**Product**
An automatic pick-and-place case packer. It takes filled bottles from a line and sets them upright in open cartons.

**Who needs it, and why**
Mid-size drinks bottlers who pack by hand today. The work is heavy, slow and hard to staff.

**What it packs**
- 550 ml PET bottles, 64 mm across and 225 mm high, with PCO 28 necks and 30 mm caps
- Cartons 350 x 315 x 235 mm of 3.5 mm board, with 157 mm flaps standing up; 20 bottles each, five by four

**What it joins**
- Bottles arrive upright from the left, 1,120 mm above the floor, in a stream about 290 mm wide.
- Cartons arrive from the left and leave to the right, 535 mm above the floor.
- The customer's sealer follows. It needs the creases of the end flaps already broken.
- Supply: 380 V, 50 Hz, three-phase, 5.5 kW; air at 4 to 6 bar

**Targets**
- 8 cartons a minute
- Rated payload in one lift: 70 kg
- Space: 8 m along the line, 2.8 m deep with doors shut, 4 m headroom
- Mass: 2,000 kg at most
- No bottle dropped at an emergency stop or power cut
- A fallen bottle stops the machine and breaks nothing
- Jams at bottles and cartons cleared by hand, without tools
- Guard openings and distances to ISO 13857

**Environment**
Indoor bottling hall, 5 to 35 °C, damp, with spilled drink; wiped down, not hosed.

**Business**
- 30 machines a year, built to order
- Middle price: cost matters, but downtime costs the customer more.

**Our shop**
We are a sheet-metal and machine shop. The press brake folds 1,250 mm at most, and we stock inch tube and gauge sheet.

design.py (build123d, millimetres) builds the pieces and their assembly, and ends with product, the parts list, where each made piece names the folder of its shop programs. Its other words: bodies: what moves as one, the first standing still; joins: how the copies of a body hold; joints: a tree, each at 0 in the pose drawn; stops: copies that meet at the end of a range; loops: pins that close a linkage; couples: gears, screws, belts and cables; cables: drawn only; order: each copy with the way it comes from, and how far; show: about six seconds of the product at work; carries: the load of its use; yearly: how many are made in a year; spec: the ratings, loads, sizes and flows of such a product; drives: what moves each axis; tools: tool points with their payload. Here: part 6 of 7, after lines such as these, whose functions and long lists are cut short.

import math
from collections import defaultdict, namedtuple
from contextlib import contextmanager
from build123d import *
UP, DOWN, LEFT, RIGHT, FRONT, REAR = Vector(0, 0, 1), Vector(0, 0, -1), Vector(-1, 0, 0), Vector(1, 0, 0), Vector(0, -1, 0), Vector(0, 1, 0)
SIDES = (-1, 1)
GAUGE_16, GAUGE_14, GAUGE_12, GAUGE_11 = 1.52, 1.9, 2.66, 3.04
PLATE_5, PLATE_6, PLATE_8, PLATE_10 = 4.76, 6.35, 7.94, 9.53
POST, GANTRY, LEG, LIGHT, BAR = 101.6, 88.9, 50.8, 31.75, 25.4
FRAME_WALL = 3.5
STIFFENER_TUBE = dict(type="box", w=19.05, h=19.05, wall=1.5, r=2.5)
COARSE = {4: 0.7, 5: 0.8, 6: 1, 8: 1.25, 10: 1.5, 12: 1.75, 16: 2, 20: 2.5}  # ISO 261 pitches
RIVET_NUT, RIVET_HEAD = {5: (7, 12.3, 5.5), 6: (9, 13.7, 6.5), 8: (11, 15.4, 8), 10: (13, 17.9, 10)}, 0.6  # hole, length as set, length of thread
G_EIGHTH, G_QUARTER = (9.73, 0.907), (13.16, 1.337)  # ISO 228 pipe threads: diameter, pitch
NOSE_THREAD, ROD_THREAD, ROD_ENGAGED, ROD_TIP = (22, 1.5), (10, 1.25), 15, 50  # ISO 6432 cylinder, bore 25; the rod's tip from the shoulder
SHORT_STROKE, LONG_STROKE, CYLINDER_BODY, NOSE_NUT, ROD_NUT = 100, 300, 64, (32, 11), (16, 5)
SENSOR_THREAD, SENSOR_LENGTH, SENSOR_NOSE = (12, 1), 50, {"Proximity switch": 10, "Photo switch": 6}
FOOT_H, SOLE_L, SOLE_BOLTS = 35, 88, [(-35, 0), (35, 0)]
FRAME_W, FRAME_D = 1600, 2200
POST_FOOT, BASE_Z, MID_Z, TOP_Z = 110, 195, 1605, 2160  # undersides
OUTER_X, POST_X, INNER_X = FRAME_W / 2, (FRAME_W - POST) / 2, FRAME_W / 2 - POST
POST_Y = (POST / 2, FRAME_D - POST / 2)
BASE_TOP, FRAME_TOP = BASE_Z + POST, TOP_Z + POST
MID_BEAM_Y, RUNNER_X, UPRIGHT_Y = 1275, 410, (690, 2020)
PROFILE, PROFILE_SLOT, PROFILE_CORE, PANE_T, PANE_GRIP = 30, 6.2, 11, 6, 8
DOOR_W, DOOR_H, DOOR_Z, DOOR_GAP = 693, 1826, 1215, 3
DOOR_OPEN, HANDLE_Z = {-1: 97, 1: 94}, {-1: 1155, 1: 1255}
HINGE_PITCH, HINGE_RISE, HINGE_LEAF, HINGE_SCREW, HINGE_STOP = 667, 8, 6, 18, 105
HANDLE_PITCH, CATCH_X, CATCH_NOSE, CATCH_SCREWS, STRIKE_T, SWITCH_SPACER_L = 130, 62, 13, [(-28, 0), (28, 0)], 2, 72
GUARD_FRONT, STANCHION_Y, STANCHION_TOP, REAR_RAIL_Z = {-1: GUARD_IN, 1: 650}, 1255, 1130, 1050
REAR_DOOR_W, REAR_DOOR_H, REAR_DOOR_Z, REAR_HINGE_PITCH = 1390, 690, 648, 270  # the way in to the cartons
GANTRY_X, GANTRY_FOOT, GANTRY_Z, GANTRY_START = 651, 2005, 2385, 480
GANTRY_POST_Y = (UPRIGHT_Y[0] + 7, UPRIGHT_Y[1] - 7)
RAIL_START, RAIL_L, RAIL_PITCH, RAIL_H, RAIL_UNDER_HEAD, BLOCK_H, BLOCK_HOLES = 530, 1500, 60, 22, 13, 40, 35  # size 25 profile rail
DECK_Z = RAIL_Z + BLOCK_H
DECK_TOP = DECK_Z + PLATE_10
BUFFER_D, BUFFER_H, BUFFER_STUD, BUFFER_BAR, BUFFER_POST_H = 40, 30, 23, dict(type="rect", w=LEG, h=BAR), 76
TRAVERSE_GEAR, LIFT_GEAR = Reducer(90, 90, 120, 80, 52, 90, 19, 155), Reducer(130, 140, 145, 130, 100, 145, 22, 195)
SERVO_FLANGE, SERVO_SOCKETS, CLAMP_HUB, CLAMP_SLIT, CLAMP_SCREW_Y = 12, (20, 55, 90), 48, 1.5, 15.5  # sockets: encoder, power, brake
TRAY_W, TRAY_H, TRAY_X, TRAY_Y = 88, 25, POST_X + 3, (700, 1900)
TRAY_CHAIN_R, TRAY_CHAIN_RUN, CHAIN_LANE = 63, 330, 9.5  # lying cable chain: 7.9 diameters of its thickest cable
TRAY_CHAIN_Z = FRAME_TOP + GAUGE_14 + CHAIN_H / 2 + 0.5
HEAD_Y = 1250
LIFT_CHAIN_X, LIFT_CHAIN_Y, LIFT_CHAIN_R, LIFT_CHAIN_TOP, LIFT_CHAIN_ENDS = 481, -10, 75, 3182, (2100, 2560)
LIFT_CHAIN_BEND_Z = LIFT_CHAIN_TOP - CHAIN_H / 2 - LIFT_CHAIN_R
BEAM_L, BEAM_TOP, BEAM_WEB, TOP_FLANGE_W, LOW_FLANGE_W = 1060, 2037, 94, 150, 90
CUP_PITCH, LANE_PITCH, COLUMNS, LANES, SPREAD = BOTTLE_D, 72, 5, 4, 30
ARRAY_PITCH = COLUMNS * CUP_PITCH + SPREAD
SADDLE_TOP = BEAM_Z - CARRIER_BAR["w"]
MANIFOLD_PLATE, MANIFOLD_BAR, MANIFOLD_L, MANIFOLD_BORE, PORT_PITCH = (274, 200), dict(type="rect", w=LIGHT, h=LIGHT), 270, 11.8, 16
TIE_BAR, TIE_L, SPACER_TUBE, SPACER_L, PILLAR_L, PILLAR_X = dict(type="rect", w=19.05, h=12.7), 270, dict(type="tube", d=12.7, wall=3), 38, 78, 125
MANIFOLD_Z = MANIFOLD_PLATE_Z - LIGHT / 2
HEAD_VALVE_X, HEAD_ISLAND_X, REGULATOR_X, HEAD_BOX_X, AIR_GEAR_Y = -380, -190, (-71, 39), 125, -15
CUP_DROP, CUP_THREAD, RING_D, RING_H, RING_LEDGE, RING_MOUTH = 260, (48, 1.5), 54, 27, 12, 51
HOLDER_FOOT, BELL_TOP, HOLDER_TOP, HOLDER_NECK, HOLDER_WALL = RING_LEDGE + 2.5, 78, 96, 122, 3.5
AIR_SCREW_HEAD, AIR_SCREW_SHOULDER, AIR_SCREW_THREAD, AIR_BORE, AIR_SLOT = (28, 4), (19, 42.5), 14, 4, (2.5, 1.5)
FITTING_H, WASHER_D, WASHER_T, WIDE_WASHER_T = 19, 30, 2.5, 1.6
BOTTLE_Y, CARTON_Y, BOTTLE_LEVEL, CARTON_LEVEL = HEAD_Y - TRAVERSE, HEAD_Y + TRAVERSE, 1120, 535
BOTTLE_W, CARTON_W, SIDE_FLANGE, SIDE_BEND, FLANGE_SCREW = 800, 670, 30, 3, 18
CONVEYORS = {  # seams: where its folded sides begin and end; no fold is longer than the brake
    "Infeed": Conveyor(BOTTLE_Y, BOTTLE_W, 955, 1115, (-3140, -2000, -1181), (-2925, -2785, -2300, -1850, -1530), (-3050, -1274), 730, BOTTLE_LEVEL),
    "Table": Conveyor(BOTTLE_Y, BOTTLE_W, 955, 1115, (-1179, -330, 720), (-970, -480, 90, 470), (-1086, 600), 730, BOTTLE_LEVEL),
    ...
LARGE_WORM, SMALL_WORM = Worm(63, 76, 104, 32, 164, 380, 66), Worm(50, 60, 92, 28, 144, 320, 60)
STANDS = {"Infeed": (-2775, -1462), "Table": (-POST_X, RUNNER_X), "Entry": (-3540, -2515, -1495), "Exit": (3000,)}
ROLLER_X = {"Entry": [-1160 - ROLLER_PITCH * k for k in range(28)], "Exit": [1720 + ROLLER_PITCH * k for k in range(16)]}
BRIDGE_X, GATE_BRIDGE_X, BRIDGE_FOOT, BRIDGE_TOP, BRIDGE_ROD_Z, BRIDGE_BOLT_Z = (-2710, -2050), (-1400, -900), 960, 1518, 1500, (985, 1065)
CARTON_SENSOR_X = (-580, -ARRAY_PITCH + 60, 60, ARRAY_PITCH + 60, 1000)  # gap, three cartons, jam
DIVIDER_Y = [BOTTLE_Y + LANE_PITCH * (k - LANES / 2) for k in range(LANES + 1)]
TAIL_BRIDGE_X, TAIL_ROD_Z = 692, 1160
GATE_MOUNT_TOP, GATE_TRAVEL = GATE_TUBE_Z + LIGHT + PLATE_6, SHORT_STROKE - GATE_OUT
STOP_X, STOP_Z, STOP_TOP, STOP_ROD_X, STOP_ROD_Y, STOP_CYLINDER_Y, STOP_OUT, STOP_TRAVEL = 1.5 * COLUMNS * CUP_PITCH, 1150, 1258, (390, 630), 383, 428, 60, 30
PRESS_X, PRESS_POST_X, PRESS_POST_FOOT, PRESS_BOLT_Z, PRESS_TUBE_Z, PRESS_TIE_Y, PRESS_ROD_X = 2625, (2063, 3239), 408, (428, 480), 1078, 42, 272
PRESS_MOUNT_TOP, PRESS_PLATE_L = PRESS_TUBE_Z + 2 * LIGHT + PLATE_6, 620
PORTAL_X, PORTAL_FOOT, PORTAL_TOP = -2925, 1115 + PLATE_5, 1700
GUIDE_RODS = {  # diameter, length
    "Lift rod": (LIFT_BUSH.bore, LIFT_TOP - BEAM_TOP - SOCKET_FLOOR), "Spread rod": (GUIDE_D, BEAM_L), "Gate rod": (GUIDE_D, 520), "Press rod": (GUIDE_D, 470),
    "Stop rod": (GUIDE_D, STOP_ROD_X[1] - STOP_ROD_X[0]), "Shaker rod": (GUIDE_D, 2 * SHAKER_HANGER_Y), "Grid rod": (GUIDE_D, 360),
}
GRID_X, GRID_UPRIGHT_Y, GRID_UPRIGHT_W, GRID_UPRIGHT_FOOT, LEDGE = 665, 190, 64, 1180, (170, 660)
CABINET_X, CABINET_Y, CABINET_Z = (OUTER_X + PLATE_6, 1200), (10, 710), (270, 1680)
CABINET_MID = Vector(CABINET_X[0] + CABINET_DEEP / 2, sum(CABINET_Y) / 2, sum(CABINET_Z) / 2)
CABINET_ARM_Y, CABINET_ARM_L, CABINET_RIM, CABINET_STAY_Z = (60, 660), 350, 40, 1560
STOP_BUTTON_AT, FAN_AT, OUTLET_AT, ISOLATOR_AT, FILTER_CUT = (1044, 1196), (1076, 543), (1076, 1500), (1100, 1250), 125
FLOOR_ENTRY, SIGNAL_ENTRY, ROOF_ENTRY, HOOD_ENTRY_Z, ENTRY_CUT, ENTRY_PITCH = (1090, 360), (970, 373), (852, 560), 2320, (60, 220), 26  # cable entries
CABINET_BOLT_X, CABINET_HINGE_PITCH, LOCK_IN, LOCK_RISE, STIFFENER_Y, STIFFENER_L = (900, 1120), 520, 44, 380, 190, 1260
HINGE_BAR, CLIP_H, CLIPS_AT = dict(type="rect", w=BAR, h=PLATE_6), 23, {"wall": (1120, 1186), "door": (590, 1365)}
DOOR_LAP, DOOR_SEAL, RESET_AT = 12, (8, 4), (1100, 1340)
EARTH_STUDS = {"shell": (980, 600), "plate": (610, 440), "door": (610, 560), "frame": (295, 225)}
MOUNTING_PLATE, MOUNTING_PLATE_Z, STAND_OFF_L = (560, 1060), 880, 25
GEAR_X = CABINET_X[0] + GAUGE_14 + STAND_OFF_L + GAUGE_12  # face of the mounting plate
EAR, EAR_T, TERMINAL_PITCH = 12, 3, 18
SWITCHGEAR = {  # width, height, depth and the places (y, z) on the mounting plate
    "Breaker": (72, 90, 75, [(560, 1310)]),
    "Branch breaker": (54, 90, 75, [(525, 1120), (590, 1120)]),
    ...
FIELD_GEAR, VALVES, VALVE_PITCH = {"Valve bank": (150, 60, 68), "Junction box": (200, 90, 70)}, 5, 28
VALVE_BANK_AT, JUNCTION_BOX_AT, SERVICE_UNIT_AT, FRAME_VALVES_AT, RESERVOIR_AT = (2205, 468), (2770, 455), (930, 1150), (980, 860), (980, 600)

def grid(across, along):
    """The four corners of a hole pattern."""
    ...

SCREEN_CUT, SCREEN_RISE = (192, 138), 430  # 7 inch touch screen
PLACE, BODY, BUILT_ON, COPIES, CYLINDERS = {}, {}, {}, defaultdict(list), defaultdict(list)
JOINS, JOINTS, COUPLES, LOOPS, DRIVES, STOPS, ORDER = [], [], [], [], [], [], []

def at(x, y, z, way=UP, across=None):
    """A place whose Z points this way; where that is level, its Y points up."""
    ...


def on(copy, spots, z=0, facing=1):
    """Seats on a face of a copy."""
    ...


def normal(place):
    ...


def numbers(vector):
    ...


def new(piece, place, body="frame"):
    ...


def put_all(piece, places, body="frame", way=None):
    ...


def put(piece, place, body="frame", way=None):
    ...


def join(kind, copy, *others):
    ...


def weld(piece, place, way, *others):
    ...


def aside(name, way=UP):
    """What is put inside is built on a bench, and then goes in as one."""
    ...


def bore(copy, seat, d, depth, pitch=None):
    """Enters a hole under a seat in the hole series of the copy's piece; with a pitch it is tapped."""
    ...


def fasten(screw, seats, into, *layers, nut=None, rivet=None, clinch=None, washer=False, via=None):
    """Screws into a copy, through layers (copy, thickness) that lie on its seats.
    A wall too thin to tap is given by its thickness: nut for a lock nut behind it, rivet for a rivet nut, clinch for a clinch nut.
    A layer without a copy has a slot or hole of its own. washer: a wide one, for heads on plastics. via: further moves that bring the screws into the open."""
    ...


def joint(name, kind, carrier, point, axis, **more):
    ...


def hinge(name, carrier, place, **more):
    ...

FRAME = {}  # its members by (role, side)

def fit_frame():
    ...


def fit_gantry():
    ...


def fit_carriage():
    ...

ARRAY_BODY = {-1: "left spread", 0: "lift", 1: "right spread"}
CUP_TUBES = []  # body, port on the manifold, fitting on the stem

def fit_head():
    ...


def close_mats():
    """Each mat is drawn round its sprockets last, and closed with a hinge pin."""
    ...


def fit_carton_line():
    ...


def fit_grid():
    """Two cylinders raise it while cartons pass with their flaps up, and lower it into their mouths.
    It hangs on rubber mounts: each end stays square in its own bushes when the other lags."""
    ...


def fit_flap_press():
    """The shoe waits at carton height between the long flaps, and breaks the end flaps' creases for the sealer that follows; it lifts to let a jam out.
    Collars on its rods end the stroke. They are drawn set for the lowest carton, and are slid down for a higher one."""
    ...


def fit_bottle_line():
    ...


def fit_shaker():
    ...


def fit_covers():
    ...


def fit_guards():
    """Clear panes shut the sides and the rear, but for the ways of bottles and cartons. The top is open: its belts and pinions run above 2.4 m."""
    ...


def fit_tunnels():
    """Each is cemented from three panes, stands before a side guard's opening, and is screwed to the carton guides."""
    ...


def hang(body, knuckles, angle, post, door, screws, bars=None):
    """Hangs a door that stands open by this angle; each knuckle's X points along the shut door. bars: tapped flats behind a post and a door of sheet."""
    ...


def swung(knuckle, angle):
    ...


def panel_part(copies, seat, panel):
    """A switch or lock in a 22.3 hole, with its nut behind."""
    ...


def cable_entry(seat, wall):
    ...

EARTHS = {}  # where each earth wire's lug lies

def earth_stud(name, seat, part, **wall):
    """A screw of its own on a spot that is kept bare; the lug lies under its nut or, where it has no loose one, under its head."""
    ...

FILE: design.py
def fit_cabinet():
    back, middle, hinge_y = CABINET_X[0], CABINET_MID, CABINET_Y[1] - CABINET_RIM

    def hinge_bar(end):
        """Tapped flats behind rim and door spread the hinges' load along the sheet."""
        y = hinge_y + end * (CABINET_RIM - GAUGE_14 - HINGE_BAR["w"] / 2)
        return at(CABINET_X[1] - GAUGE_14 - HINGE_BAR["h"] / 2, y, middle.Z - end * STIFFENER_L / 2, end * UP, end * REAR)

    earth_stud("frame", at(OUTER_X, *EARTH_STUDS["frame"], RIGHT), FRAME["base", 1], rivet=FRAME_WALL)
    spacer = put("Cabinet spacer", at(OUTER_X, POST_Y[0], CABINET_STAY_Z, RIGHT))
    with aside("cabinet", RIGHT * 400):
        with aside("cabinet body"):
            shell = put("Cabinet shell", at(back, middle.Y, middle.Z, UP, FRONT))
            front = weld("Cabinet front wall", at(middle.X, CABINET_Y[0] + GAUGE_14, middle.Z, FRONT), FRONT, shell)
            rear = weld("Cabinet rear wall", at(middle.X, CABINET_Y[1], middle.Z, FRONT), REAR, shell)
            with aside("cabinet door frame", RIGHT):
                rim = put("Cabinet rim", at(CABINET_X[1] - GAUGE_14, middle.Y, middle.Z, RIGHT))
                rebate = weld("Cabinet rebate", PLACE[rim] * Pos(0, 0, -GAUGE_12), LEFT, rim)
                stop = weld("Cabinet door stop", PLACE[rebate] * Pos(0, 0, -GAUGE_14), LEFT, rebate)
                jamb = weld("Hinge bar", hinge_bar(1), LEFT, rim)
            join("weld", rim, shell, front, rear)
            join("weld", jamb, rear)
        join("glue", put("Door seal", PLACE[rebate]), stop)
        centre = at(GEAR_X - GAUGE_12, middle.Y, MOUNTING_PLATE_Z, RIGHT)
        posts = put_all("Stand off", [centre * Pos(x, y, -STAND_OFF_L) for x, y in grid(MOUNTING_PLATE[0] - 40, MOUNTING_PLATE[1] - 40)])
        with aside("mounting plate", RIGHT * 400):
            panel = put("Mounting plate", centre)
        for post in posts:
            fasten("Button screw M6x12", on(post, [(0, 0)], 0, -1), post, (shell, GAUGE_14))
            fasten("Button screw M6x12", on(post, [(0, 0)], STAND_OFF_L), post, (panel, GAUGE_12))
        for piece, (_, height, _, places) in SWITCHGEAR.items():
            for unit in put_all(piece, [at(GEAR_X, y, z, RIGHT) for y, z in places], way=RIGHT * 400):
                fasten("Button screw M4x12", on(unit, [(0, end * (height + EAR) / 2) for end in SIDES]), panel, (unit, EAR_T), clinch=GAUGE_12)
        cable_entry(at(*FLOOR_ENTRY, CABINET_Z[0], DOWN), shell)
        cable_entry(at(*SIGNAL_ENTRY, CABINET_Z[0], DOWN), shell)
        cable_entry(at(*ROOF_ENTRY, CABINET_Z[1]), shell)
        for piece, wall, seat in (("Filter fan", front, at(FAN_AT[0], CABINET_Y[0], FAN_AT[1], FRONT)), ("Outlet filter", rear, at(OUTLET_AT[0], CABINET_Y[1], OUTLET_AT[1], REAR))):
            grille = put(piece, seat, way=normal(seat) * 70)
            fasten("Button screw M4x12", on(grille, grid(FILTER_CUT + 19, FILTER_CUT + 19)), wall, (grille, 8), clinch=GAUGE_14)
        seat = at(STOP_BUTTON_AT[0], CABINET_Y[0], STOP_BUTTON_AT[1], FRONT)
        panel_part([new("Stop button", seat), new("Stop mushroom", seat, "emergency stop")], seat, front)
        joint("emergency stop", "slide", "frame", seat.position, REAR, range=[0, 5], holds_by=["Stop button-1", "Stop mushroom-1"])
        for piece, (x, z) in (("Isolator", ISOLATOR_AT), ("Reset button", RESET_AT)):
            seat = at(x, CABINET_Y[1], z, REAR)
            panel_part([new(piece, seat)], seat, rear)
        join("glue", put("Cable clip", at(CLIPS_AT["wall"][0], CABINET_Y[1] - GAUGE_14, CLIPS_AT["wall"][1], FRONT), way=[FRONT * 100, RIGHT * 200]), rear)
        earth_stud("shell", at(*EARTH_STUDS["shell"], CABINET_Z[0], DOWN), shell, nut=GAUGE_14)
        earth_stud("plate", at(GEAR_X, *EARTH_STUDS["plate"], RIGHT), panel, clinch=GAUGE_12)
        for piece, (x, z), half in (("Service unit", SERVICE_UNIT_AT, 78), ("Valve bank", FRAME_VALVES_AT, (FIELD_GEAR["Valve bank"][0] + EAR) / 2), ("Reservoir", RESERVOIR_AT, 65)):
            unit = put(piece, at(x, CABINET_Y[1], z, REAR))
            fasten("Button screw M4x12", on(unit, [(-half, 0), (half, 0)]), rear, (unit, EAR_T), clinch=GAUGE_14)
    for arm, y in zip(COPIES["Cabinet arm"], CABINET_ARM_Y):
        fasten("Hex bolt M8x20", [at(x, y, CABINET_Z[0]) for x in CABINET_BOLT_X], arm, (shell, GAUGE_14), rivet=FRAME_WALL, via=[UP * 50 + REAR * (middle.Y - y) / 3])
    fasten("Hex bolt M8x25", [PLACE[spacer]], FRAME["front", 1], (spacer, PLATE_6), (shell, GAUGE_14), rivet=FRAME_WALL)
    cable_entry(at(OUTER_X + GAUGE_14, ROOF_ENTRY[1], HOOD_ENTRY_Z, RIGHT, UP), "Right hood side-1")
    locks = {body: at(CABINET_X[1], CABINET_Y[0] + CABINET_RIM + LOCK_IN, middle.Z + end * LOCK_RISE, RIGHT, FRONT) for end, body in zip(SIDES, ("lower lock", "upper lock"))}
    with aside("cabinet door leaf", RIGHT * 60):
        door = put("Cabinet door", PLACE[rim], "cabinet door")
        for end in SIDES:
            weld("Door stiffener", at(CABINET_X[1] - GAUGE_14 - STIFFENER_TUBE["w"] / 2, middle.Y + end * STIFFENER_Y, middle.Z - STIFFENER_L / 2), LEFT, door)
        stile = weld("Hinge bar", hinge_bar(-1), LEFT, door)
        for body, lock in locks.items():
            panel_part([new("Lock body", lock, "cabinet door"), new("Lock knob", lock, body)], lock, door)
        join("glue", put("Cable clip", at(CABINET_X[1] - GAUGE_14, *CLIPS_AT["door"], LEFT), "cabinet door"), door)
        earth_stud("door", at(CABINET_X[1], *EARTH_STUDS["door"], RIGHT), door, nut=GAUGE_14)
    knuckles = [at(CABINET_X[1], hinge_y, middle.Z + k * CABINET_HINGE_PITCH, RIGHT, FRONT) for k in (-1, 0, 1)]
    window = on(door, [(0, SCREEN_RISE)], GAUGE_14)[0]
    hang("cabinet door", knuckles, 0, rim, door, ["Button screw M5x16"] * 2, bars=(jamb, stile))
    JOINTS[-1]["after"] = dict.fromkeys(locks, 90)
    for (body, lock), barrel, knob in zip(locks.items(), COPIES["Lock body"], COPIES["Lock knob"]):
        to_window = window.position - lock.position + LEFT * 60
        put("Lock cam", lock, body, [LEFT * 20, to_window])
        fasten("Button screw M5x10", on(knob, [(0, 0)], -18, -1), knob, via=[to_window])
        hinge(body, "cabinet door", lock, range=[0, 90], holds_by=[barrel, knob])
    screen = put("Touch screen", window, "cabinet door")
    fasten("Button screw M4x12", on(screen, grid(SCREEN_CUT[0] + 22, SCREEN_CUT[1])), door, (screen, 6), clinch=GAUGE_14)


def door_switch(seat, beam, lift=0):
    packing = [(put("Switch spacer", seat * at(-SWITCH_SPACER_L / 2, 0, BAR / 2, RIGHT), way=normal(seat)), BAR)] if lift else []
    switch = put("Door switch", seat * Pos(0, 0, lift))
    fasten("Cap screw M5x50" if lift else "Button screw M5x25", [seat * Pos(x, y) for x, y in CATCH_SCREWS], beam, *packing, (switch, 10), rivet=FRAME_WALL)
    return switch


def framed_door(body, pieces, size, knuckles, angle, post, catch, handle_y, struck=SIDES):
    """A pane in a frame of slotted profile. catch: how far its switches lie from the hinges; struck: the rails that have a strike."""
    (hinge_stile, rail_piece, pane, handle_stile), (width, height) = pieces, size
    leaf, strikes = swung(knuckles[1], angle), []
    along = Plane(leaf).x_dir
    with aside(f"{body} leaf", normal(knuckles[1]) * 300):
        stiles = [put(hinge_stile, leaf * at(DOOR_GAP + PROFILE / 2, -height / 2, -PROFILE / 2, REAR), body)]
        rails = put_all(rail_piece, [leaf * at(DOOR_GAP + PROFILE, end * (height - PROFILE) / 2, -PROFILE / 2, RIGHT) for end in SIDES], body)
        put(pane, leaf * Pos(DOOR_GAP + width / 2, 0, -(PROFILE + PANE_T) / 2), body, along * (width + 10))
        stiles.append(put(handle_stile, leaf * at(DOOR_GAP + width - PROFILE / 2, -height / 2, -PROFILE / 2, REAR), body, along))
        for end, rail in zip(SIDES, rails):
            for facing, stile in zip(SIDES, stiles):
                fasten("Button screw M6x35", on(rail, [(0, 0)], (facing > 0) * (width - 2 * PROFILE), facing), rail, (stile, (PROFILE + PROFILE_CORE) / 2))
                bore(stile, PLACE[COPIES["Button screw M6x35"][-1]] * Pos(0, 0, (PROFILE - PROFILE_CORE) / 2), 11, (PROFILE - PROFILE_CORE) / 2)
            if end in struck:
                strikes.append(put("Door strike", leaf * at(catch - 22, end * (height - PROFILE) / 2, -PROFILE, DOWN), body))
                fasten("Button screw M5x20", on(strikes[-1], [(-36, 0), (-12, 0)]), rail, (strikes[-1], STRIKE_T))
    hang(body, knuckles, angle, post, stiles[0], ["Button screw M5x20", "Button screw M5x25"])
    handle = put("Door handle", leaf * Pos(DOOR_GAP + width - PROFILE / 2, handle_y), body)
    fasten("Cap screw M6x40", on(handle, [(0, end * HANDLE_PITCH / 2) for end in SIDES], 0, -1), handle, (stiles[1], PROFILE))
    return strikes


def fit_doors():
    inside = PROFILE + STRIKE_T + CATCH_NOSE
    for side in SIDES:
        hand = "left" if side < 0 else "right"
        body, pieces = f"{hand} door", ("Hinge stile", "Door rail", "Door pane", f"{hand.title()} handle stile")
        switch = door_switch(at(side * CATCH_X, inside, BASE_TOP), FRAME["sill"])
        door_switch(at(side * CATCH_X, inside, TOP_Z, DOWN), FRAME["lintel"], BAR)
        knuckles = [at(side * INNER_X, 0, DOOR_Z + k * HINGE_PITCH, FRONT, side * LEFT) for k in (-1, 0, 1)]
        strikes = framed_door(body, pieces, (DOOR_W, DOOR_H), knuckles, DOOR_OPEN[side], FRAME["front", side], INNER_X - CATCH_X, side * (DOOR_Z - HANDLE_Z[side]))
        STOPS.append({"joint": body, "at": -DOOR_OPEN[side], "between": [strikes[side > 0], switch]})
    switch = door_switch(at(CATCH_X - INNER_X, FRAME_D - inside, REAR_RAIL_Z - POST / 2, DOWN), FRAME["rail"])
    knuckles = [at(INNER_X, FRAME_D, REAR_DOOR_Z + k * REAR_HINGE_PITCH, REAR, LEFT) for k in (-1, 0, 1)]
    pieces = ("Rear hinge stile", "Rear door rail", "Rear lower guard", "Rear handle stile")
    strikes = framed_door("rear door", pieces, (REAR_DOOR_W, REAR_DOOR_H), knuckles, 0, FRAME["rear", 1], 2 * INNER_X - CATCH_X, REAR_DOOR_H / 4, struck=[1])
    STOPS.append({"joint": "rear door", "at": 0, "between": [strikes[0], switch]})


fit_frame()
fit_gantry()
fit_carriage()
fit_head()
fit_carton_line()
fit_grid()
fit_flap_press()
fit_bottle_line()
fit_shaker()
close_mats()
fit_covers()
fit_cabinet()
fit_guards()
fit_tunnels()
fit_doors()


# ================================================================ Cables and hoses
# They are tied every 300 mm to the members that they follow; the ties aren't drawn
CABLES = []
SHEATH, SERVO_POWER, ENCODER, EARTH, RED_HOSE, BLUE_HOSE = "black rubber", "#d9731c plastic", "#2f7d45 plastic", "#9bb52e plastic", "#c22f3a plastic", "#7d8fb8 plastic"
UNDER_FRAME, UNDER_TABLE, UNDER_ROLLERS = BASE_Z - 22, CONVEYORS["Table"].low - 17, CONVEYORS["Exit"].low - 7
UNDER_SHOES, UNDER_SLACK = UNDER_TABLE - 9, UNDER_TABLE - 90  # clear of the return shoes, and of a worn mat's sag
BOTTLE_FRONT, BOTTLE_REAR, CARTON_FRONT, CARTON_REAR = BOTTLE_Y - BOTTLE_W / 2, BOTTLE_Y + BOTTLE_W / 2, CARTON_Y - CARTON_W / 2, CARTON_Y + CARTON_W / 2


def cable(d, finish, start, *moves, bend=3.3):
    """Straight runs with rounded corners. A move is a point, the coordinates that change, or the body that carries what follows."""
    body, point = start if isinstance(start, tuple) else ("frame", start)
    route = [(body, point)]
    for move in moves:
        if isinstance(move, str):
            body = move
        else:
            point = Vector([move.get(axis, value) for axis, value in zip("xyz", point)]) if isinstance(move, dict) else move
            route.append((body, point))
    ways = [(b - a).normalized() for (_, a), (_, b) in zip(route, route[1:])]
    through = [(*route[0], ways[0])]
    for (body, corner), before, after in zip(route[1:], ways, ways[1:]):
        reach = bend * d * math.tan(math.radians(before.get_angle(after)) / 2)
        through += [(body, corner - before * reach, before), (body, corner + after * reach, after)]
    through.append((*route[-1], ways[-1]))
    CABLES.append({"d": d, "finish": finish, "through": [[body, numbers(point), numbers(way)] for body, point, way in through]})


def to(**coordinates):
    return coordinates


def spot(copy, x, y, z):
    return (PLACE[copy] * Pos(x, y, z)).position


def terminal(unit, row, k):
    """Terminal k of a unit's upper (1) or lower (-1) row; its lead leaves toward the cabinet's door."""
    width, height, depth, _ = SWITCHGEAR[unit.rpartition("-")[0]]
    return spot(unit, TERMINAL_PITCH * (k - (width // TERMINAL_PITCH - 1) / 2), row * 0.4 * height, 0.75 * depth)


def grommet(entry, row, k):
    return spot(f"Cable entry-{('floor', 'signal', 'roof', 'hood').index(entry) + 1}", row * ENTRY_PITCH / 2, ENTRY_PITCH * (k - 3.5), 0)


def tail(switch):
    return spot(switch, 0, 0, SENSOR_LENGTH - SENSOR_NOSE[switch.rpartition("-")[0]])


def cylinder_ports(name, k=0, branch=0):
    """The ends of a cylinder's two elbows or, on a pair, the branches at their sides."""
    body = CYLINDERS[name][k]
    stroke = LONG_STROKE if body.startswith("Long") else SHORT_STROKE
    return [spot(body, 6 * branch, 25 if branch else 32, z) for z in (-8.5, 8.5 - CYLINDER_BODY - stroke)]


def photo_switches(body):
    return [switch for switch in COPIES["Photo switch"] if BODY[switch] == body]


def through_floor(start, row, k, entry="floor"):
    """From a terminal down through the cabinet's floor, to the level under the frame."""
    hole = grommet(entry, row, k)
    return start, to(x=hole.X), to(y=hole.Y, z=CABINET_Z[0] + 50), to(z=UNDER_FRAME - 6 - row * 6)


def through_roof(start, row, k):
    """From a terminal up through the cabinet's roof, and in through the side of the hood."""
    hole = grommet("roof", row, k)
    return start, to(x=1040 + 14 * k + 4 * row), to(z=1480 + 15 * row), to(x=hole.X, y=hole.Y, z=1620 + 10 * row), to(z=HOOD_ENTRY_Z + row * ENTRY_PITCH / 2)


def wire_cabinet():
    def link(d, finish, x, first, second):
        end = terminal(*second)
        cable(d, finish, terminal(*first), to(x=x), to(y=end.Y, z=end.Z), end)

    supply, isolator = grommet("floor", 1, 0), spot("Isolator-1", 0, 0, -60)
    cable(14, SHEATH, spot("Isolator-1", 0, -11, -45), to(z=600), to(x=supply.X, y=supply.Y, z=CABINET_Z[0] + 60), to(z=UNDER_FRAME + 40), to(x=CABINET_X[1] + 20), to(y=CABINET_Y[1]),
          to(y=MID_BEAM_Y, z=7), to(y=FRAME_D))  # the works' supply
    cable(8, SHEATH, isolator, to(y=610), to(y=terminal("Breaker-1", 1, 3).Y, z=terminal("Breaker-1", 1, 3).Z), terminal("Breaker-1", 1, 3))
    link(7, SHEATH, 950, ("Breaker-1", -1, 0), ("Contactor-1", 1, 2))
    link(7, SHEATH, 1018, ("Contactor-1", -1, 2), ("Contactor-2", 1, 2))
    link(6, SHEATH, 985, ("Breaker-1", -1, 2), ("Control breaker-1", 1, 0))
    link(6, SHEATH, 972, ("Control breaker-1", -1, 0), ("Power supply-1", 1, 1))
    for k, unit in enumerate(COPIES["Servo drive"]):
        link(7, SHEATH, 1005 - 62 * k, ("Contactor-2", -1, 2 * k), (f"Branch breaker-{k + 1}", 1, 1))
        link(7, SHEATH, 1005 + 9 * k, ("Branch breaker-1", -1, k), (unit, 1, 0))
        link(5, ENCODER, 995, ("PLC-1", -1, 2 + 4 * k), (unit, 1, 1))
        link(4, SERVO_POWER, 1024, ("Safety relay-1", -1, k), (unit, 1, 2))
    link(7, SHEATH, 1030, ("Branch breaker-2", -1, 1), ("Inverter-5", 1, 3))
    link(5, ENCODER, 1022, ("PLC-1", -1, 11), ("Inverter-5", 1, 2))
    for first, second in zip(COPIES["Inverter"][1:], COPIES["Inverter"]):
        link(6, SHEATH, 965, (first, 1, 0), (second, 1, 3))
        link(5, ENCODER, 980, (first, 1, 1), (second, 1, 2))
    for amplifier, resistor in zip(COPIES["Servo drive"], COPIES["Braking resistor"]):
        link(6, SHEATH, 1000, (amplifier, -1, 3), (resistor, -1, 1))
    link(4, BLUE_HOSE, 945, ("Power supply-1", -1, 0), ("PLC-1", 1, 0))
    link(4, BLUE_HOSE, 962, ("Power supply-1", -1, 2), ("Safety relay-1", 1, 0))
    for k, contactor in enumerate(COPIES["Contactor"]):  # coil, and mirror contact
        link(4, SERVO_POWER, 955 + 20 * k, ("Safety relay-1", 1, 1), (contactor, 1, 0))
        link(4, BLUE_HOSE, 965 + 20 * k, ("Safety relay-1", -1, 0), (contactor, 1, 1))
    link(7, BLUE_HOSE, 1026, ("PLC-1", -1, 0), ("Terminal strip-1", 1, 6))
    link(5, BLUE_HOSE, 1150, ("Power supply-1", -1, 1), ("Terminal strip-1", 1, 4))
    reset = spot("Reset button-1", 0, 0, -52)
    cable(4, SHEATH, terminal("Terminal strip-1", 1, 20), to(x=reset.X + 40), to(z=reset.Z), to(x=reset.X, y=reset.Y - 30), reset)
    link(6, SERVO_POWER, 1150, ("Safety relay-1", -1, 1), ("Terminal strip-1", 1, 19))
    for end, k in ((spot("Stop button-1", 0, 0, -47), 0), (spot("Filter fan-1", 52, -52, -60), 1)):
        cable(4, SHEATH, terminal("Terminal strip-1", 1, k), to(x=end.X), to(z=end.Z), end)
    screen = spot("Touch screen-1", 60, -40, -30)
    wall, door = [spot(clip, 0, 0, CLIP_H) for clip in COPIES["Cable clip"]]
    cable(6, ENCODER, terminal("PLC-1", 1, 11), to(x=930), to(y=wall.Y), to(x=wall.X + 40), "cabinet door", door + REAR * 40, to(y=door.Y - 90), to(x=1140, y=screen.Y), screen)


def wire_earth():
    """The supply's earth goes unswitched to the earth bar, and from there to a stud on each part."""
    bar, (shell, panel, door, frame) = terminal("Terminal strip-1", 1, 23), [EARTHS[name] for name in EARTH_STUDS]
    cable(5, EARTH, spot("Isolator-1", 11, 0, -45), to(x=ISOLATOR_AT[0] - 40), to(z=bar.Z), to(y=bar.Y), bar)
    cable(5, EARTH, terminal("Terminal strip-1", -1, 23), to(x=895), to(y=panel.Y, z=panel.Z), panel)
    cable(5, EARTH, terminal("Terminal strip-1", -1, 22), to(x=shell.X), to(y=shell.Y), shell)
    cable(5, EARTH, terminal("Terminal strip-1", 1, 22), to(x=1000), to(y=685, z=door.Z - 60), to(x=1160), to(z=door.Z), "cabinet door", to(x=1140, y=door.Y), door)
    cable(5, EARTH, *through_floor(terminal("Terminal strip-1", -1, 8), -1, 6), to(x=frame.X + 40), to(z=frame.Z), frame)


def over_traverse(lane):
    """Along the tray, round the lying chain and up past the belt onto the carriage."""
    x, bend_y = TRAY_X + CHAIN_LANE * lane, PLACE["Traverse chain-1"].position.Y
    loop = [to(y=bend_y + TRAY_CHAIN_R * dy, z=TRAY_CHAIN_Z + TRAY_CHAIN_R * dz) for dy, dz in ((0.42, 0), (1, 0.58), (1, 1.42), (0.42, 2))]
    return to(x=x), to(y=TRAY_Y[0] + 20), to(y=TRAY_Y[0] + 200, z=TRAY_CHAIN_Z), *loop[:2], "traverse", *loop[2:], to(y=HEAD_Y - 215 + 13 * lane), to(x=788, z=2440 + 8 * lane), to(z=DECK_TOP + 85 + 12 * lane)


def down_lift_chain(lane):
    """In at the standing chain's fixed end, over its bend and down to the head beam."""
    x, y = LIFT_CHAIN_X + 12 * lane, PLACE["Lift chain-1"].position.Y
    loop = [to(y=y + LIFT_CHAIN_R * dy, z=LIFT_CHAIN_BEND_Z + LIFT_CHAIN_R * dz) for dy, dz in ((1, 0.42), (0.42, 1), (-0.42, 1), (-1, 0.42))]
    return to(x=620, y=y), to(x=x), to(z=DECK_Z), to(y=y + LIFT_CHAIN_R), *loop[:2], "lift", *loop[2:], to(z=BEAM_TOP + 20 + 5 * lane), to(x=x - 80, y=HEAD_Y - 80)

def wire_gantry():
    for axis, gear, amplifier, k, brake in (("Traverse", TRAVERSE_GEAR, "Servo drive-1", 0, 1), ("Lift", LIFT_GEAR, "Servo drive-2", 6, 4)):
        leads = ((7, ENCODER, 1, 3, k, -0.5), (8, SERVO_POWER, -1, 1, k, -2.5), (5, SHEATH, -1, 0, brake, -1.5))
        for back, (d, finish, row, clamp, hole, lane) in zip(SERVO_SOCKETS, leads):
            socket, lead = [spot(f"{axis} servo-1", 0, gear.flange / 2 + out, gear.motor_length - back) for out in (20, 84 + 8 * lane)]
            way = through_roof(terminal(amplifier, row, clamp), row, hole)
            if axis == "Traverse":
                cable(d, finish, *way, to(x=POST_X), to(y=lead.Y, z=lead.Z), lead, socket)
            else:
                cable(d, finish, *way, *over_traverse(lane), to(x=620, y=lead.Y), to(x=lead.X), lead, socket)
    box, inlet = spot("Head terminal box-1", 10, -20, 25), spot("Regulator-2", 27.5, 0, 78)
    cable(8, SHEATH, *through_roof(terminal("PLC-1", 1, 9), 1, 5), *over_traverse(2.5), *down_lift_chain(1), to(x=box.X), box)
    air = grommet("hood", -1, 0)
    cable(8, RED_HOSE, spot("Service unit-1", 45, 27.5, 35), to(z=CABINET_Z[1] + 40), to(x=air.X + 45, y=air.Y + 20, z=CABINET_Z[1] + 200), to(y=air.Y, z=air.Z), *over_traverse(1.5),
          *down_lift_chain(-1), to(x=inlet.X + 100), to(x=inlet.X + 28, z=inlet.Z), to(y=inlet.Y), inlet)
    front, rear, lift = [tail(switch) for switch in COPIES["Proximity switch"]]
    cable(4, SHEATH, *through_roof(terminal("PLC-1", 1, 7), -1, 5), *over_traverse(0.5), to(x=600, y=HEAD_Y - 140, z=DECK_TOP + LEG + 3), to(x=lift.X - 20), to(y=lift.Y - 60), to(y=lift.Y, z=lift.Z), lift)
    cable(4, SHEATH, *through_roof(terminal("PLC-1", 1, 5), 1, 1), to(x=front.X - 16), to(y=front.Y), to(z=front.Z), front)
    cable(4, SHEATH, *through_roof(terminal("PLC-1", 1, 6), 1, 4), to(x=GANTRY_X - 50), to(y=GANTRY_POST_Y[0] - 60, z=GANTRY_Z + 15), to(y=rear.Y), to(x=rear.X - 16, z=rear.Z - 30), to(z=rear.Z), rear)
    low_left, top_left, low_right, top_right, back = COPIES["Door switch"]
    for left, right in ((low_left, low_right), (top_left, top_right)):
        a, b = [spot(switch, dx, 0, 16) + REAR * CATCH_NOSE for switch, dx in ((left, 8), (right, -8))]
        cable(4, SHEATH, a, to(y=a.Y + 20), to(x=b.X), b)
    top, low = [spot(switch, 8, 0, 16) + REAR * CATCH_NOSE for switch in (top_right, low_right)]
    sag = [to(x=x, z=TOP_Z - drop) for x, drop in ((INNER_X - 5, 50), (535, 120), (450, 140), (385, 143), (300, 128), (205, 90))]
    cable(4, SHEATH, *through_roof(terminal("Terminal strip-1", 1, 2), -1, 2), to(x=INNER_X - 5), to(z=TOP_Z + 40), to(y=POST + 4), *sag, to(x=top.X, z=top.Z), top)
    cable(4, SHEATH, *through_floor(terminal("Terminal strip-1", -1, 3), -1, 7), to(x=INNER_X - 30), to(y=POST + 4), to(x=low.X), to(z=low.Z), low)
    end = spot(back, 8, 0, 16) + FRONT * CATCH_NOSE
    cable(4, SHEATH, *through_floor(terminal("Terminal strip-1", -1, 19), -1, 0, "signal"), to(x=INNER_X - 60), to(y=FRAME_D - POST - 4), to(z=end.Z), to(x=end.X), end)


def pipe_head():
    for body, port, stem in CUP_TUBES:
        start, end, out = (port * Pos(0, 0, FITTING_H)).position, (stem * Pos(0, 0, FITTING_H)).position, normal(port)
        reach = (end - start).dot(out)
        if reach > 0:
            cable(6, RED_HOSE, (body, start), start + out * 0.6 * reach, end + UP * (22 if reach < CUP_PITCH else 50), end, bend=min(reach / 7, 8))
        else:
            cable(6, RED_HOSE, (body, start), start + out * 23, to(y=end.Y, z=start.Z - 38), end + UP * 14, end)
    behind = HEAD_Y + MANIFOLD_L / 2 + 66
    for index, body in ARRAY_BODY.items():
        x, switch = index * ARRAY_PITCH, tail(photo_switches(body)[0])
        valve, feed = Vector(x, behind - 30, MANIFOLD_Z), ("lift", spot("Grip valves-1", 28 * index, 20, 45))
        socket = ("lift", spot("Head terminal box-1", 14 * index, 20, 60 - 6 * index))
        if index > 0:  # round the right mast and down the front
            cable(8, RED_HOSE, feed, to(y=HEAD_Y + 64), to(x=x + 60), to(y=HEAD_Y - 100), to(x=x - 40, z=BEAM_TOP), body, to(x=x - 120, y=HEAD_Y - 125, z=SADDLE_TOP), to(x=x - 155, z=MANIFOLD_Z), to(y=behind), to(x=x), valve)
            cable(7, SHEATH, socket, to(y=HEAD_Y + 64), to(x=x + 60), to(y=HEAD_Y - 110), to(x=x - 48, z=BEAM_TOP + 6), body, to(x=x - 130, y=HEAD_Y - 135, z=SADDLE_TOP), to(x=x - PILLAR_X, z=switch.Z + 26), to(x=switch.X), to(y=switch.Y), switch)
        else:  # down behind a hanger's leg
            cable(8, RED_HOSE, feed, to(y=behind), body, to(x=x + (100 if index else -100), z=SADDLE_TOP), to(z=MANIFOLD_Z), to(x=x), valve)
            cable(4, SHEATH, socket, to(y=HEAD_Y + 150), to(x=x - PILLAR_X), body, to(z=switch.Z + 16), to(y=switch.Y), to(x=switch.X), switch)
    for side in SIDES:
        for k, port in enumerate(cylinder_ports(ARRAY_BODY[side])):
            cable(6, BLUE_HOSE, ("lift", spot("Spread valve-1", 18 + 10 * k, side * 17.5, 25 + 8 * ((side < 0) == k))), to(y=port.Y), to(x=port.X), port)
    cable(8, BLUE_HOSE, ("lift", spot("Regulator-2", -27.5, 0, 78)), spot("Regulator-1", 27.5, 0, 78))
    cable(6, BLUE_HOSE, ("lift", spot("Regulator-1", -27.5, 0, 78)), to(x=REGULATOR_X[0] - 48), to(z=BEAM_TOP + 25), spot("Grip valves-1", 50, 0, 25))
    cable(6, BLUE_HOSE, ("lift", spot("Regulator-2", 0, 20, 74)), to(y=HEAD_Y + 60), to(x=HEAD_VALVE_X), spot("Spread valve-1", 0, 17.5, 74))
    for end, z in ((spot("Grip valves-1", 0, 18, 90), 90), (spot("Spread valve-1", -50, 14.5, 60), 100)):
        cable(4, SHEATH, ("lift", spot("Head terminal box-1", 0, 20, z)), to(y=HEAD_Y + 70), to(x=end.X, z=end.Z), end)


def motor_gland(motor, worm):
    return spot(motor, -worm.centres - 0.31 * worm.motor_d, -0.56 * worm.drop, worm.stand_off + (worm.width + worm.motor_d) / 2 + 18)


def wire_conveyors():
    def up_table_leg(lane):
        return to(x=-OUTER_X - 20 - 12 * lane), to(y=BOTTLE_FRONT + 8 + 11 * lane, z=UNDER_SHOES)

    def to_carton_line(x, lane):
        return to(x=x), to(y=CARTON_FRONT + 130 + 11 * lane)

    infeed, table, station = motor_gland("Large gearmotor-1", LARGE_WORM), *[motor_gland(f"Small gearmotor-{k}", SMALL_WORM) for k in (2, 1)]
    rollers, shaker = spot("Roller gearmotor-1", 95, 0, 160), spot("Shaker gearmotor-1", -45, 0, 60)
    outputs = [terminal(inverter, -1, 1) for inverter in COPIES["Inverter"]]
    cable(9, SHEATH, *through_floor(outputs[0], 1, 7), to(x=table.X - 38), to(y=table.Y, z=BASE_TOP + 100), to(z=table.Z), table)
    cable(9, SHEATH, *through_floor(outputs[1], 1, 6), *up_table_leg(0), to(x=infeed.X - 35), to(y=infeed.Y), to(z=infeed.Z), infeed)
    cable(9, SHEATH, *through_floor(outputs[2], 1, 4), *up_table_leg(2), to(x=PORTAL_X + 40), to(x=PORTAL_X - 45, y=BOTTLE_FRONT - 36), to(z=shaker.Z), to(y=shaker.Y), shaker)
    cable(9, SHEATH, *through_floor(outputs[3], 1, 2), *to_carton_line(-OUTER_X - 70, 0), to(x=STANDS["Entry"][2] + 300), to(z=UNDER_ROLLERS), to(x=rollers.X + 260), to(x=rollers.X + 200, z=UNDER_ROLLERS + 20),
          to(x=rollers.X), to(z=rollers.Z), rollers)
    cable(9, SHEATH, *through_floor(outputs[4], 1, 1), to(x=CABINET_X[1] - 30), to(y=station.Y), to(z=station.Z), station)
    switches = [tail(switch) for switch in photo_switches("frame")]
    cartons, (*full, queue) = switches[:len(CARTON_SENSOR_X)], switches[len(CARTON_SENSOR_X):]
    for k, switch in enumerate(full):
        cable(4, SHEATH, *through_floor(terminal("Terminal strip-1", -1, 7 - k), -1, 4 + k, "signal"), to(x=GATE_BRIDGE_X[1] + 38 - 4.5 * k), to(y=BOTTLE_FRONT - 10, z=UNDER_SHOES),
              to(z=switch.Z + 18), to(y=switch.Y), to(x=switch.X), switch)
    coil = [to(x=queue.X + dx, y=BOTTLE_FRONT - dy, z=queue.Z - dz) for dx, dy, dz in ((10, 20, 60), (-70, 28, 210), (-30, 34, 290), (20, 40, 200), (0, 75, 0))]
    cable(5, SHEATH, *through_floor(terminal("Terminal strip-1", -1, 9), -1, 5), *up_table_leg(1), to(x=queue.X), to(y=BOTTLE_FRONT - 20), *coil, queue)
    for k, lane in enumerate(tail(switch) for switch in photo_switches("end stop")):
        x = TAIL_BRIDGE_X + 36 + 5 * k
        cable(4, SHEATH, *through_floor(terminal("Terminal strip-1", -1, 11 + k), -1, 4 - k), to(x=INNER_X - 8), to(z=BASE_TOP + 20), to(x=x, y=BOTTLE_FRONT - 15, z=600), to(z=STOP_Z + 40),
              to(x=STOP_X + 120 + 5 * k, y=DIVIDER_Y[0] - 50, z=STOP_TOP), "end stop", to(x=lane.X + 25, y=lane.Y), to(z=lane.Z), lane)
    glands = [spot("Junction box-1", 20 * (k - 4), 2 - FIELD_GEAR["Junction box"][1] / 2, 30) for k in range(9)]
    cable(8, SHEATH, *through_floor(terminal("Terminal strip-1", -1, 17), -1, 0), *to_carton_line(OUTER_X + 60, 0), to(x=ROLLER_X["Exit"][0]), to(z=UNDER_ROLLERS - 16), to(x=glands[1].X), to(y=glands[1].Y), glands[1])
    for k, (switch, gland) in enumerate(zip(cartons, glands[2:])):
        cable(4, SHEATH, switch, to(y=switch.Y + 50 - 5 * k), to(z=switch.Z - 30), to(x=ROLLER_X["Exit"][0] + 30), to(y=CARTON_REAR + 10 + 5 * k), to(z=UNDER_ROLLERS - 3), to(x=gland.X), to(y=gland.Y), gland)
    for side, switch, gland in zip(SIDES, map(tail, photo_switches("flap press")), glands[-2:]):  # up a post, along a tie tube and down beside the push rod
        x, y = PRESS_POST_X[1] - 26 + 2.5 * side, CARTON_Y - PRESS_TIE_Y - 22 + 2.5 * side
        cable(4, SHEATH, gland, to(z=UNDER_ROLLERS - 8), to(y=CARTON_FRONT + 16 + 2.5 * side), to(x=x - 60), to(x=x, y=CARTON_FRONT - 6), to(z=PRESS_TUBE_Z + 1.5 * LIGHT), to(y=y),
              to(x=PRESS_X + side * 8), "flap press", to(z=switch.Z - 15), to(x=PRESS_X + side * 70, z=switch.Z + 28), to(x=switch.X, y=switch.Y), switch)
    coils = spot("Valve bank-1", 66, -30, 12)
    cable(5, SHEATH, glands[0], to(z=UNDER_ROLLERS - 6), to(x=coils.X, y=coils.Y), coils)
    for k, (d, socket) in enumerate(((6, spot("Valve bank-2", -75, 0, 12)), (4, spot("Service unit-1", -70, -15, 25)))):  # behind the cabinet: coils and pressure switch
        cable(d, SHEATH, *through_floor(terminal("Terminal strip-1", 1, 12 - 3 * k), 1, 3 + 2 * k), to(x=CABINET_X[1] - 15 + 10 * k), to(y=socket.Y),
              to(x=FLOOR_ENTRY[0], z=CABINET_Z[0]), to(z=socket.Z), socket)


def pipe_conveyors():
    feed, tank, bank = spot("Service unit-1", -50, -27.5, 56), spot("Reservoir-1", 0, 140, 56), spot("Valve bank-2", 75, 0, 12)
    cable(12, BLUE_HOSE, spot("Service unit-1", -70, 10, 45), to(x=CABINET_X[1] - 70), to(z=UNDER_FRAME + 40), to(y=MID_BEAM_Y, z=6), to(y=FRAME_D))  # the works' air
    cable(8, BLUE_HOSE, feed, to(z=feed.Z - 60), to(y=feed.Y + 25, z=feed.Z - 140), to(z=tank.Z + 70), to(y=tank.Y, z=tank.Z + 20), tank)
    cable(8, BLUE_HOSE, spot("Reservoir-1", 50, 80, 56), to(x=bank.X - 35), to(y=bank.Y, z=bank.Z), bank)
    exit_feed = spot("Valve bank-1", 30, -30, 12)
    cable(8, RED_HOSE, spot("Reservoir-1", 0, -140, 56), to(z=UNDER_FRAME), to(y=CARTON_FRONT + 118), to(x=ROLLER_X["Exit"][0]), to(z=UNDER_ROLLERS), to(x=exit_feed.X), to(y=exit_feed.Y), exit_feed)
    shaft = CONVEYORS["Table"].shafts[1]  # the hoses cross under the drive shaft, where the mat cannot sag
    ways = {
        "end stop": lambda port, k: (to(x=shaft - 8 * k), to(y=BOTTLE_FRONT + 16 + 8 * k), to(x=RUNNER_X + 45 - 8 * k), to(y=BOTTLE_FRONT - 75), to(x=port.X, z=port.Z + 22), to(y=port.Y)),
        "gate": lambda port, k: (to(x=shaft + 8 * k), to(y=BOTTLE_REAR - 24 + 8 * k, z=UNDER_SHOES), to(x=-OUTER_X - 40), to(x=GATE_BRIDGE_X[1] - 32 - 8 * k, z=UNDER_SHOES - 25),
                                 to(y=BOTTLE_FRONT - 8), to(z=GATE_MOUNT_TOP + 8.5), to(y=port.Y, z=port.Z)),
        "carton hold": lambda port, k: (to(x=shaft + 16 + 8 * k), to(y=BOTTLE_REAR - 10 + 6.5 * k, z=UNDER_SHOES), to(x=port.X + 8 - 8 * k), to(x=port.X, y=port.Y)),
        "carton stop": lambda port, k: (to(x=shaft + 32 + 8 * k), to(y=BOTTLE_REAR + 20), to(x=port.X, y=port.Y)),
        "grid": lambda port, k: (to(x=port.X + 18 + 8 * k), to(y=CARTON_Y - LEDGE[1] / 2 - 25), to(z=port.Z), to(y=port.Y - 65), to(x=port.X, y=port.Y - 20)),
    }
    for valve, (name, way) in enumerate(ways.items()):
        for k, (port, finish) in enumerate(zip(cylinder_ports(name, name == "grid"), (RED_HOSE, BLUE_HOSE))):
            cable(6, finish, spot("Valve bank-2", VALVE_PITCH * (VALVES // 2 - valve), 30, 4 + 13 * valve + 6.5 * k), to(z=UNDER_TABLE), *way(port, k), port)
    for k, finish in enumerate((RED_HOSE, BLUE_HOSE)):  # from the first cylinder of each pair to the second: under the table, and along the rear rail
        start, end = cylinder_ports("end stop", 0, -1)[k], cylinder_ports("end stop", 1, 1)[k]
        cable(6, finish, start, to(y=start.Y - 22), to(x=start.X - 25, z=UNDER_SLACK), to(y=end.Y + 22), to(x=end.X, z=end.Z), end)
        start, end = cylinder_ports("grid", 1, 1)[k], cylinder_ports("grid", 0, -1)[k]
        cable(6, finish, start, to(x=start.X + 21), to(y=FRAME_D - POST - 12 + 7 * k, z=MID_Z + 40), to(z=REAR_RAIL_Z), to(x=end.X - 21), to(z=MID_Z + 40), to(y=end.Y, z=end.Z), end)
    for name, k, branch in (("grid", 0, 1), ("grid", 1, -1), ("flap press", 0, -1)):  # pilot lines: only air at the cap end opens the check at the rod end
        check, pilot = cylinder_ports(name, k, branch)
        out = Plane(PLACE[CYLINDERS[name][k]]).x_dir * 16 * branch
        cable(4, BLUE_HOSE, pilot, pilot + out, check + out, check)
    for k, (port, finish) in enumerate(zip(cylinder_ports("flap press"), (RED_HOSE, BLUE_HOSE))):
        x = PRESS_POST_X[0] - 7 * k
        rise = (to(x=port.X - 24, y=port.Y - 8), to(y=port.Y, z=port.Z)) if k else (to(x=port.X - 60, y=port.Y),)
        cable(6, finish, spot("Valve bank-1", -2 * VALVE_PITCH + 8 * k, -30, 24 + 7 * k), to(z=UNDER_ROLLERS + 12), to(x=x), to(x=x - 22, z=PRESS_TUBE_Z + 15), to(y=CARTON_Y - 150), to(y=CARTON_Y - 90, z=PRESS_MOUNT_TOP + 8.5),
              to(x=x + 60, y=CARTON_Y - 45 - 7 * k, z=PRESS_MOUNT_TOP + 8.5), to(x=port.X - 140), *rise, port)


wire_cabinet()
wire_earth()
wire_gantry()
pipe_head()
wire_conveyors()
pipe_conveyors()


# ================================================================ Bill of materials
GREY, YELLOW = "#dcdbd4 paint", "#fdbd00 paint"
MADE = {  # (material, finish): pieces
    ("mild steel S235", GREY): [
        "Left front post", "Right front post", "Left rear post", "Right rear post", "Door beam", "Base cross beam", "Rear top beam", "Left base beam", "Right base beam",
        "Left side beam", "Right side beam", "Top side beam", "Rear rail", "Guard stanchion", "Stanchion cap", "Left runner", "Right runner", "Side upright",
        "Foot plate", "Post cap", "Cabinet arm", "Sleeper", "Bracket shelf", "Gantry bracket", "Grid ledge", "Grid upright", "Grid shelf", "Chain tray", "Hinge bar",
        "Cabinet spacer",
    ],
    ("steel DC01", "#8f877c paint"): ["Front liner", "Rear liner"],
    ("steel DC01", YELLOW): [
        "Hood front", "Hood soffit", "Hood back", "Left hood side", "Right hood side", "Side cover",
    ],
    ("acrylic", "clear"): [
        "Left lower guard", "Right lower guard", "Left upper guard", "Right upper guard", "Rear lower guard", "Rear upper guard", "Guard skirt", "Door pane", "Tunnel wall", "Tunnel roof",
    ],
    ("aluminium 6063-T6", "aluminium"): ["Hinge stile", "Left handle stile", "Right handle stile", "Door rail", "Rear hinge stile", "Rear handle stile", "Rear door rail"],
    ("aluminium 6061-T6", "aluminium"): [
        "Switch spacer", "Belt pad", "Bush tower", "Tower foot", "Rod socket", "Rod carrier", "Slide block", "Spread arm", "Saddle plate", "Hanger", "Manifold plate",
        "Manifold", "Tie spacer", "Array sleeve", "Tie bar", "Array pillar", "Bottle cross bar", "Carton cross bar", "Cord pulley", "Stop finger", "Shaker block",
        "Crank", "Stand off", "Trip plate", "Air screw", "Return spacer", "Return pillar",
    ],
    ("mild steel S235", YELLOW): [
        "Gantry post", "Gantry beam", "Gantry cap", "Rail pad", "Bearing cheek", "Reducer cheek", "Tension lug", "Buffer post", "Carriage deck", "Carriage tube",
        "Lift cheek", "Switch lug", "Chain trough", "Beam top flange", "Beam web", "Beam bottom flange", "Cylinder rib",
    ],
    ("mild steel S235", "zinc steel"): [
        "Take up plate", "Idler boss", "Tow arm", "Rod tie", "Limit lug", "Chain foot",
    ],
    ("phosphor bronze", "bronze"): ["Rack pad"],
    ("steel C45", "nickel"): ["Rack", "Pinion"],
    ("steel C45", "ground steel"): ["Lift shaft", "Traverse shaft"],
    ("HDPE", "#f1f0ec plastic"): ["Array plate", "Infeed wear strip", "Table wear strip", "Station wear strip"],
    ("acetal (POM)", "#d8423f plastic"): ["Cup holder", "Cup ring"],
    ("rubber NBR", "black rubber"): ["Cup liner"],
    ("stainless steel 304", "stainless steel"): [
        "Cup stem", "Infeed front side A", "Infeed front side B", "Infeed rear side A", "Infeed rear side B", "Table front side A", "Table front side B",
        "Table rear side A", "Table rear side B", "Station front side A", "Station front side B", "Station front side C", "Station rear side A", "Station rear side B",
        "Station rear side C", "Entry front side A", "Entry front side B", "Entry front side C", "Entry rear side A", "Entry rear side B", "Entry rear side C",
        "Exit front side A", "Exit front side B", "Exit rear side A", "Exit rear side B", "Bottle drive shaft", "Bottle tail shaft", "Carton drive shaft",
        "Carton tail shaft", "Infeed leg", "Table leg", "Roller leg", "Bottle brace", "Carton brace", "Leg plate", "Leg sole", "Table sole", "Leg cap", "Splice plate",
        "Transfer plate", "Transfer skin", "Transfer rib", "Motor guard", "Motor plate", "Motor stay", "Infeed guide flat", "Entry guide flat", "Station guide flat",
        "Exit guide flat", "Infeed stay", "Station stay", "Sliding stay", "Guide post", "Infeed divider", "Table divider", "Bridge post", "Gate post", "Tail post",
        "Bridge rod", "End spacer", "Fender post", "Fender", "Sensor tab", "Gate cross tube", "Gate tie tube", "Gate mount", "Gate plate", "Gate push rod", "Gate yoke",
        "End stop", "Stop spine", "Rod lug", "Cylinder lug", "Carton stop bracket", "Grid bar", "Grid leaf", "Grid blade", "Grid end", "Grid push rod", "Press post",
        "Press cross tube", "Press tie tube", "Press mount", "Press shoe", "Press push rod", "Press skid", "Portal post", "Portal beam", "Portal foot", "Shaker hanger",
        "Shaker shelf", "Crank guard", "Crank guard side", "Paddle plate", "Paddle", "Gantry shim", "Bottle return shoe", "Carton return shoe", "Nip cover", "Table stay",
        "Table end spacer", "Lane switch plate", "Grid tie",
    ],
    ("spring steel", "#b8353a paint"): ["Cup spring"],
    ("HDPE", "#33488f plastic"): ["Infeed guide strip", "Entry guide strip", "Station guide strip", "Exit guide strip"],
    ("acetal (POM)", "#3a3634 plastic"): ["Lane spacer", "Table lane spacer", "Shaker link"],
    ("rubber EPDM", "#d8d8d4 plastic"): ["Gate pad"],
    ("steel DC01", GREY): [
        "Cabinet shell", "Cabinet front wall", "Cabinet rear wall", "Cabinet rim", "Cabinet rebate", "Cabinet door stop", "Cabinet door", "Door stiffener",
    ],
    ("galvanised steel DX51D", "zinc steel"): ["Mounting plate"],
}


def thread(size, start, end, male=True):
    return {"male": male, "d": size[0], "pitch": size[1], "from": [0, 0, start], "to": [0, 0, end]}


OWN_THREADS = {
    "Cup holder": [thread(CUP_THREAD, HOLDER_FOOT, RING_H)],
    "Cup ring": [thread(CUP_THREAD, RING_H, HOLDER_FOOT, male=False)],
    "Air screw": [thread(ROD_THREAD, 2.5, AIR_SCREW_THREAD)],
    "Levelling screw": [thread((20, COARSE[20]), 0, 160)],
    "Foot stud": [thread((16, COARSE[16]), FOOT_H, FOOT_H + 100)],
    "Buffer": [thread((8, COARSE[8]), 0, -BUFFER_STUD)],
    "Shoulder screw": [thread((6, COARSE[6]), 0, -9)],
    "Star knob": [thread((8, COARSE[8]), 25, 0)],
    "Air fitting": [thread(G_EIGHTH, 0, -7.5)],
    **{piece: [thread(G_QUARTER, 0, -8)] for piece in ("Exhaust valve", "Port plug")},
    **{piece: [thread(NOSE_THREAD, 0, 22)] for piece in ("Cylinder", "Long cylinder")},
    **{piece: [thread(ROD_THREAD, ROD_TIP - 22, ROD_TIP)] for piece in ("Cylinder rod", "Long cylinder rod")},
    **{piece: [thread(SENSOR_THREAD, 0, -nose)] for piece, nose in SENSOR_NOSE.items()},
    **{piece: [thread((22, 1.5), 0, -14)] for piece in ("Stop button", "Reset button", "Isolator", "Lock body")},
    "Panel nut": [thread((22, 1.5), 0, 6, male=False)],
    "Nose nut": [thread(NOSE_THREAD, 0, NOSE_NUT[1], male=False)],
    **{f"Rivet nut M{d}": [thread((d, COARSE[d]), round(threaded - length, 1), -length, male=False)] for d, (_, length, threaded) in RIVET_NUT.items()},
}
BLACK, DARK, BLUE = "black plastic", "#38363a paint", "#1b4f88 paint"
BOUGHT = {  # what is ordered: its pieces, each with material, finish and grams
    "levelling screw M20 x 160 with flats": [("Levelling screw", "steel", "zinc steel", 380)],
    "levelling foot M16 x 100, base 100, 800 kg": [("Foot stud", "steel", "zinc steel", 216), ("Foot base", "PA6", BLACK, 70)],
    "ribbed end plug for tube 31.75 square": [("Tube plug", "LDPE", BLACK, 5)],
    **{f"blind rivet nut M{d}, reduced head, sheet 3-5.5, steel": [(f"Rivet nut M{d}", "steel", "zinc steel", grams)] for d, grams in zip(RIVET_NUT, (1.7, 3.5, 5, 6.5))},
    "wide washer 6.4 x 18 x 1.6": [("Wide washer", "steel", "zinc steel", 2.8)],
    "large washer ISO 7093, 10.5 x 30 x 2.5, stainless": [("Stem washer", "stainless steel", "bright steel", 12)],
    "self-adhesive stand-off clip for a 6 mm cable": [("Cable clip", "PA6", "white plastic", 2)],
    "hexagon nut M22 x 1.5, 32 across flats, 11 high": [("Nose nut", "steel", "zinc steel", 44)],
    "parallel key DIN 6885 A 8 x 7 x 32": [("Key", "steel", "bright steel", 13)],
    "shoulder screw ISO 7379 8 x 10, M6": [("Shoulder screw", "steel", "blackened steel", 11)],
    f"profile rail 25, {RAIL_L} long, with two carriages, 26.5 kN": [("Profile rail", "bearing steel", "ground steel", 4810), ("Rail block", "bearing steel", "ground steel", 510)],
    "two-bolt flanged ball bearing, size 205, bore 25, for M10 bolts": [("Bearing housing", "cast iron", "#8d9092 paint", 535), ("Bearing insert", "bearing steel", "bright steel", 86)],
    "flanged linear ball bearing LMF30UU": [("Lift bush", "bearing steel", "ground steel", 470)],
    "flanged linear ball bearing LMF16UU": [("Flanged bush", "bearing steel", "ground steel", 120)],
    "linear ball bearing LM16UU": [("Ball bush", "bearing steel", "ground steel", 70)],
    **{f"hardened chromed linear shaft {d} x {length:g}": [(piece, "hardened steel", "chrome", round(0.00617 * d * d * length))] for piece, (d, length) in GUIDE_RODS.items()},
    "shaft collar 16 x 36 x 12": [("Stop collar", "steel", "zinc steel", 75)],
    "slit clamp collar 16 x 36 x 12, for an M5 screw": [("Clamp collar", "steel", "zinc steel", 70)],
    "rubber mount 30 x 30 between steel plates, tapped M8 at both ends": [("Grid mount", "steel and rubber", "black rubber", 50)],
    "rubber buffer 40 x 30 between steel plates, stud M8 x 23": [("Buffer", "steel and rubber", "black rubber", 87)],
    "rubber buffer ring 50 x 29 x 20": [("Buffer ring", "rubber", "#c9c7c0 plastic", 28)],
    "timing pulley T10, 25 teeth, 25 mm belt, bore 25, keyway": [("Timing pulley", "aluminium", "aluminium", 380)],
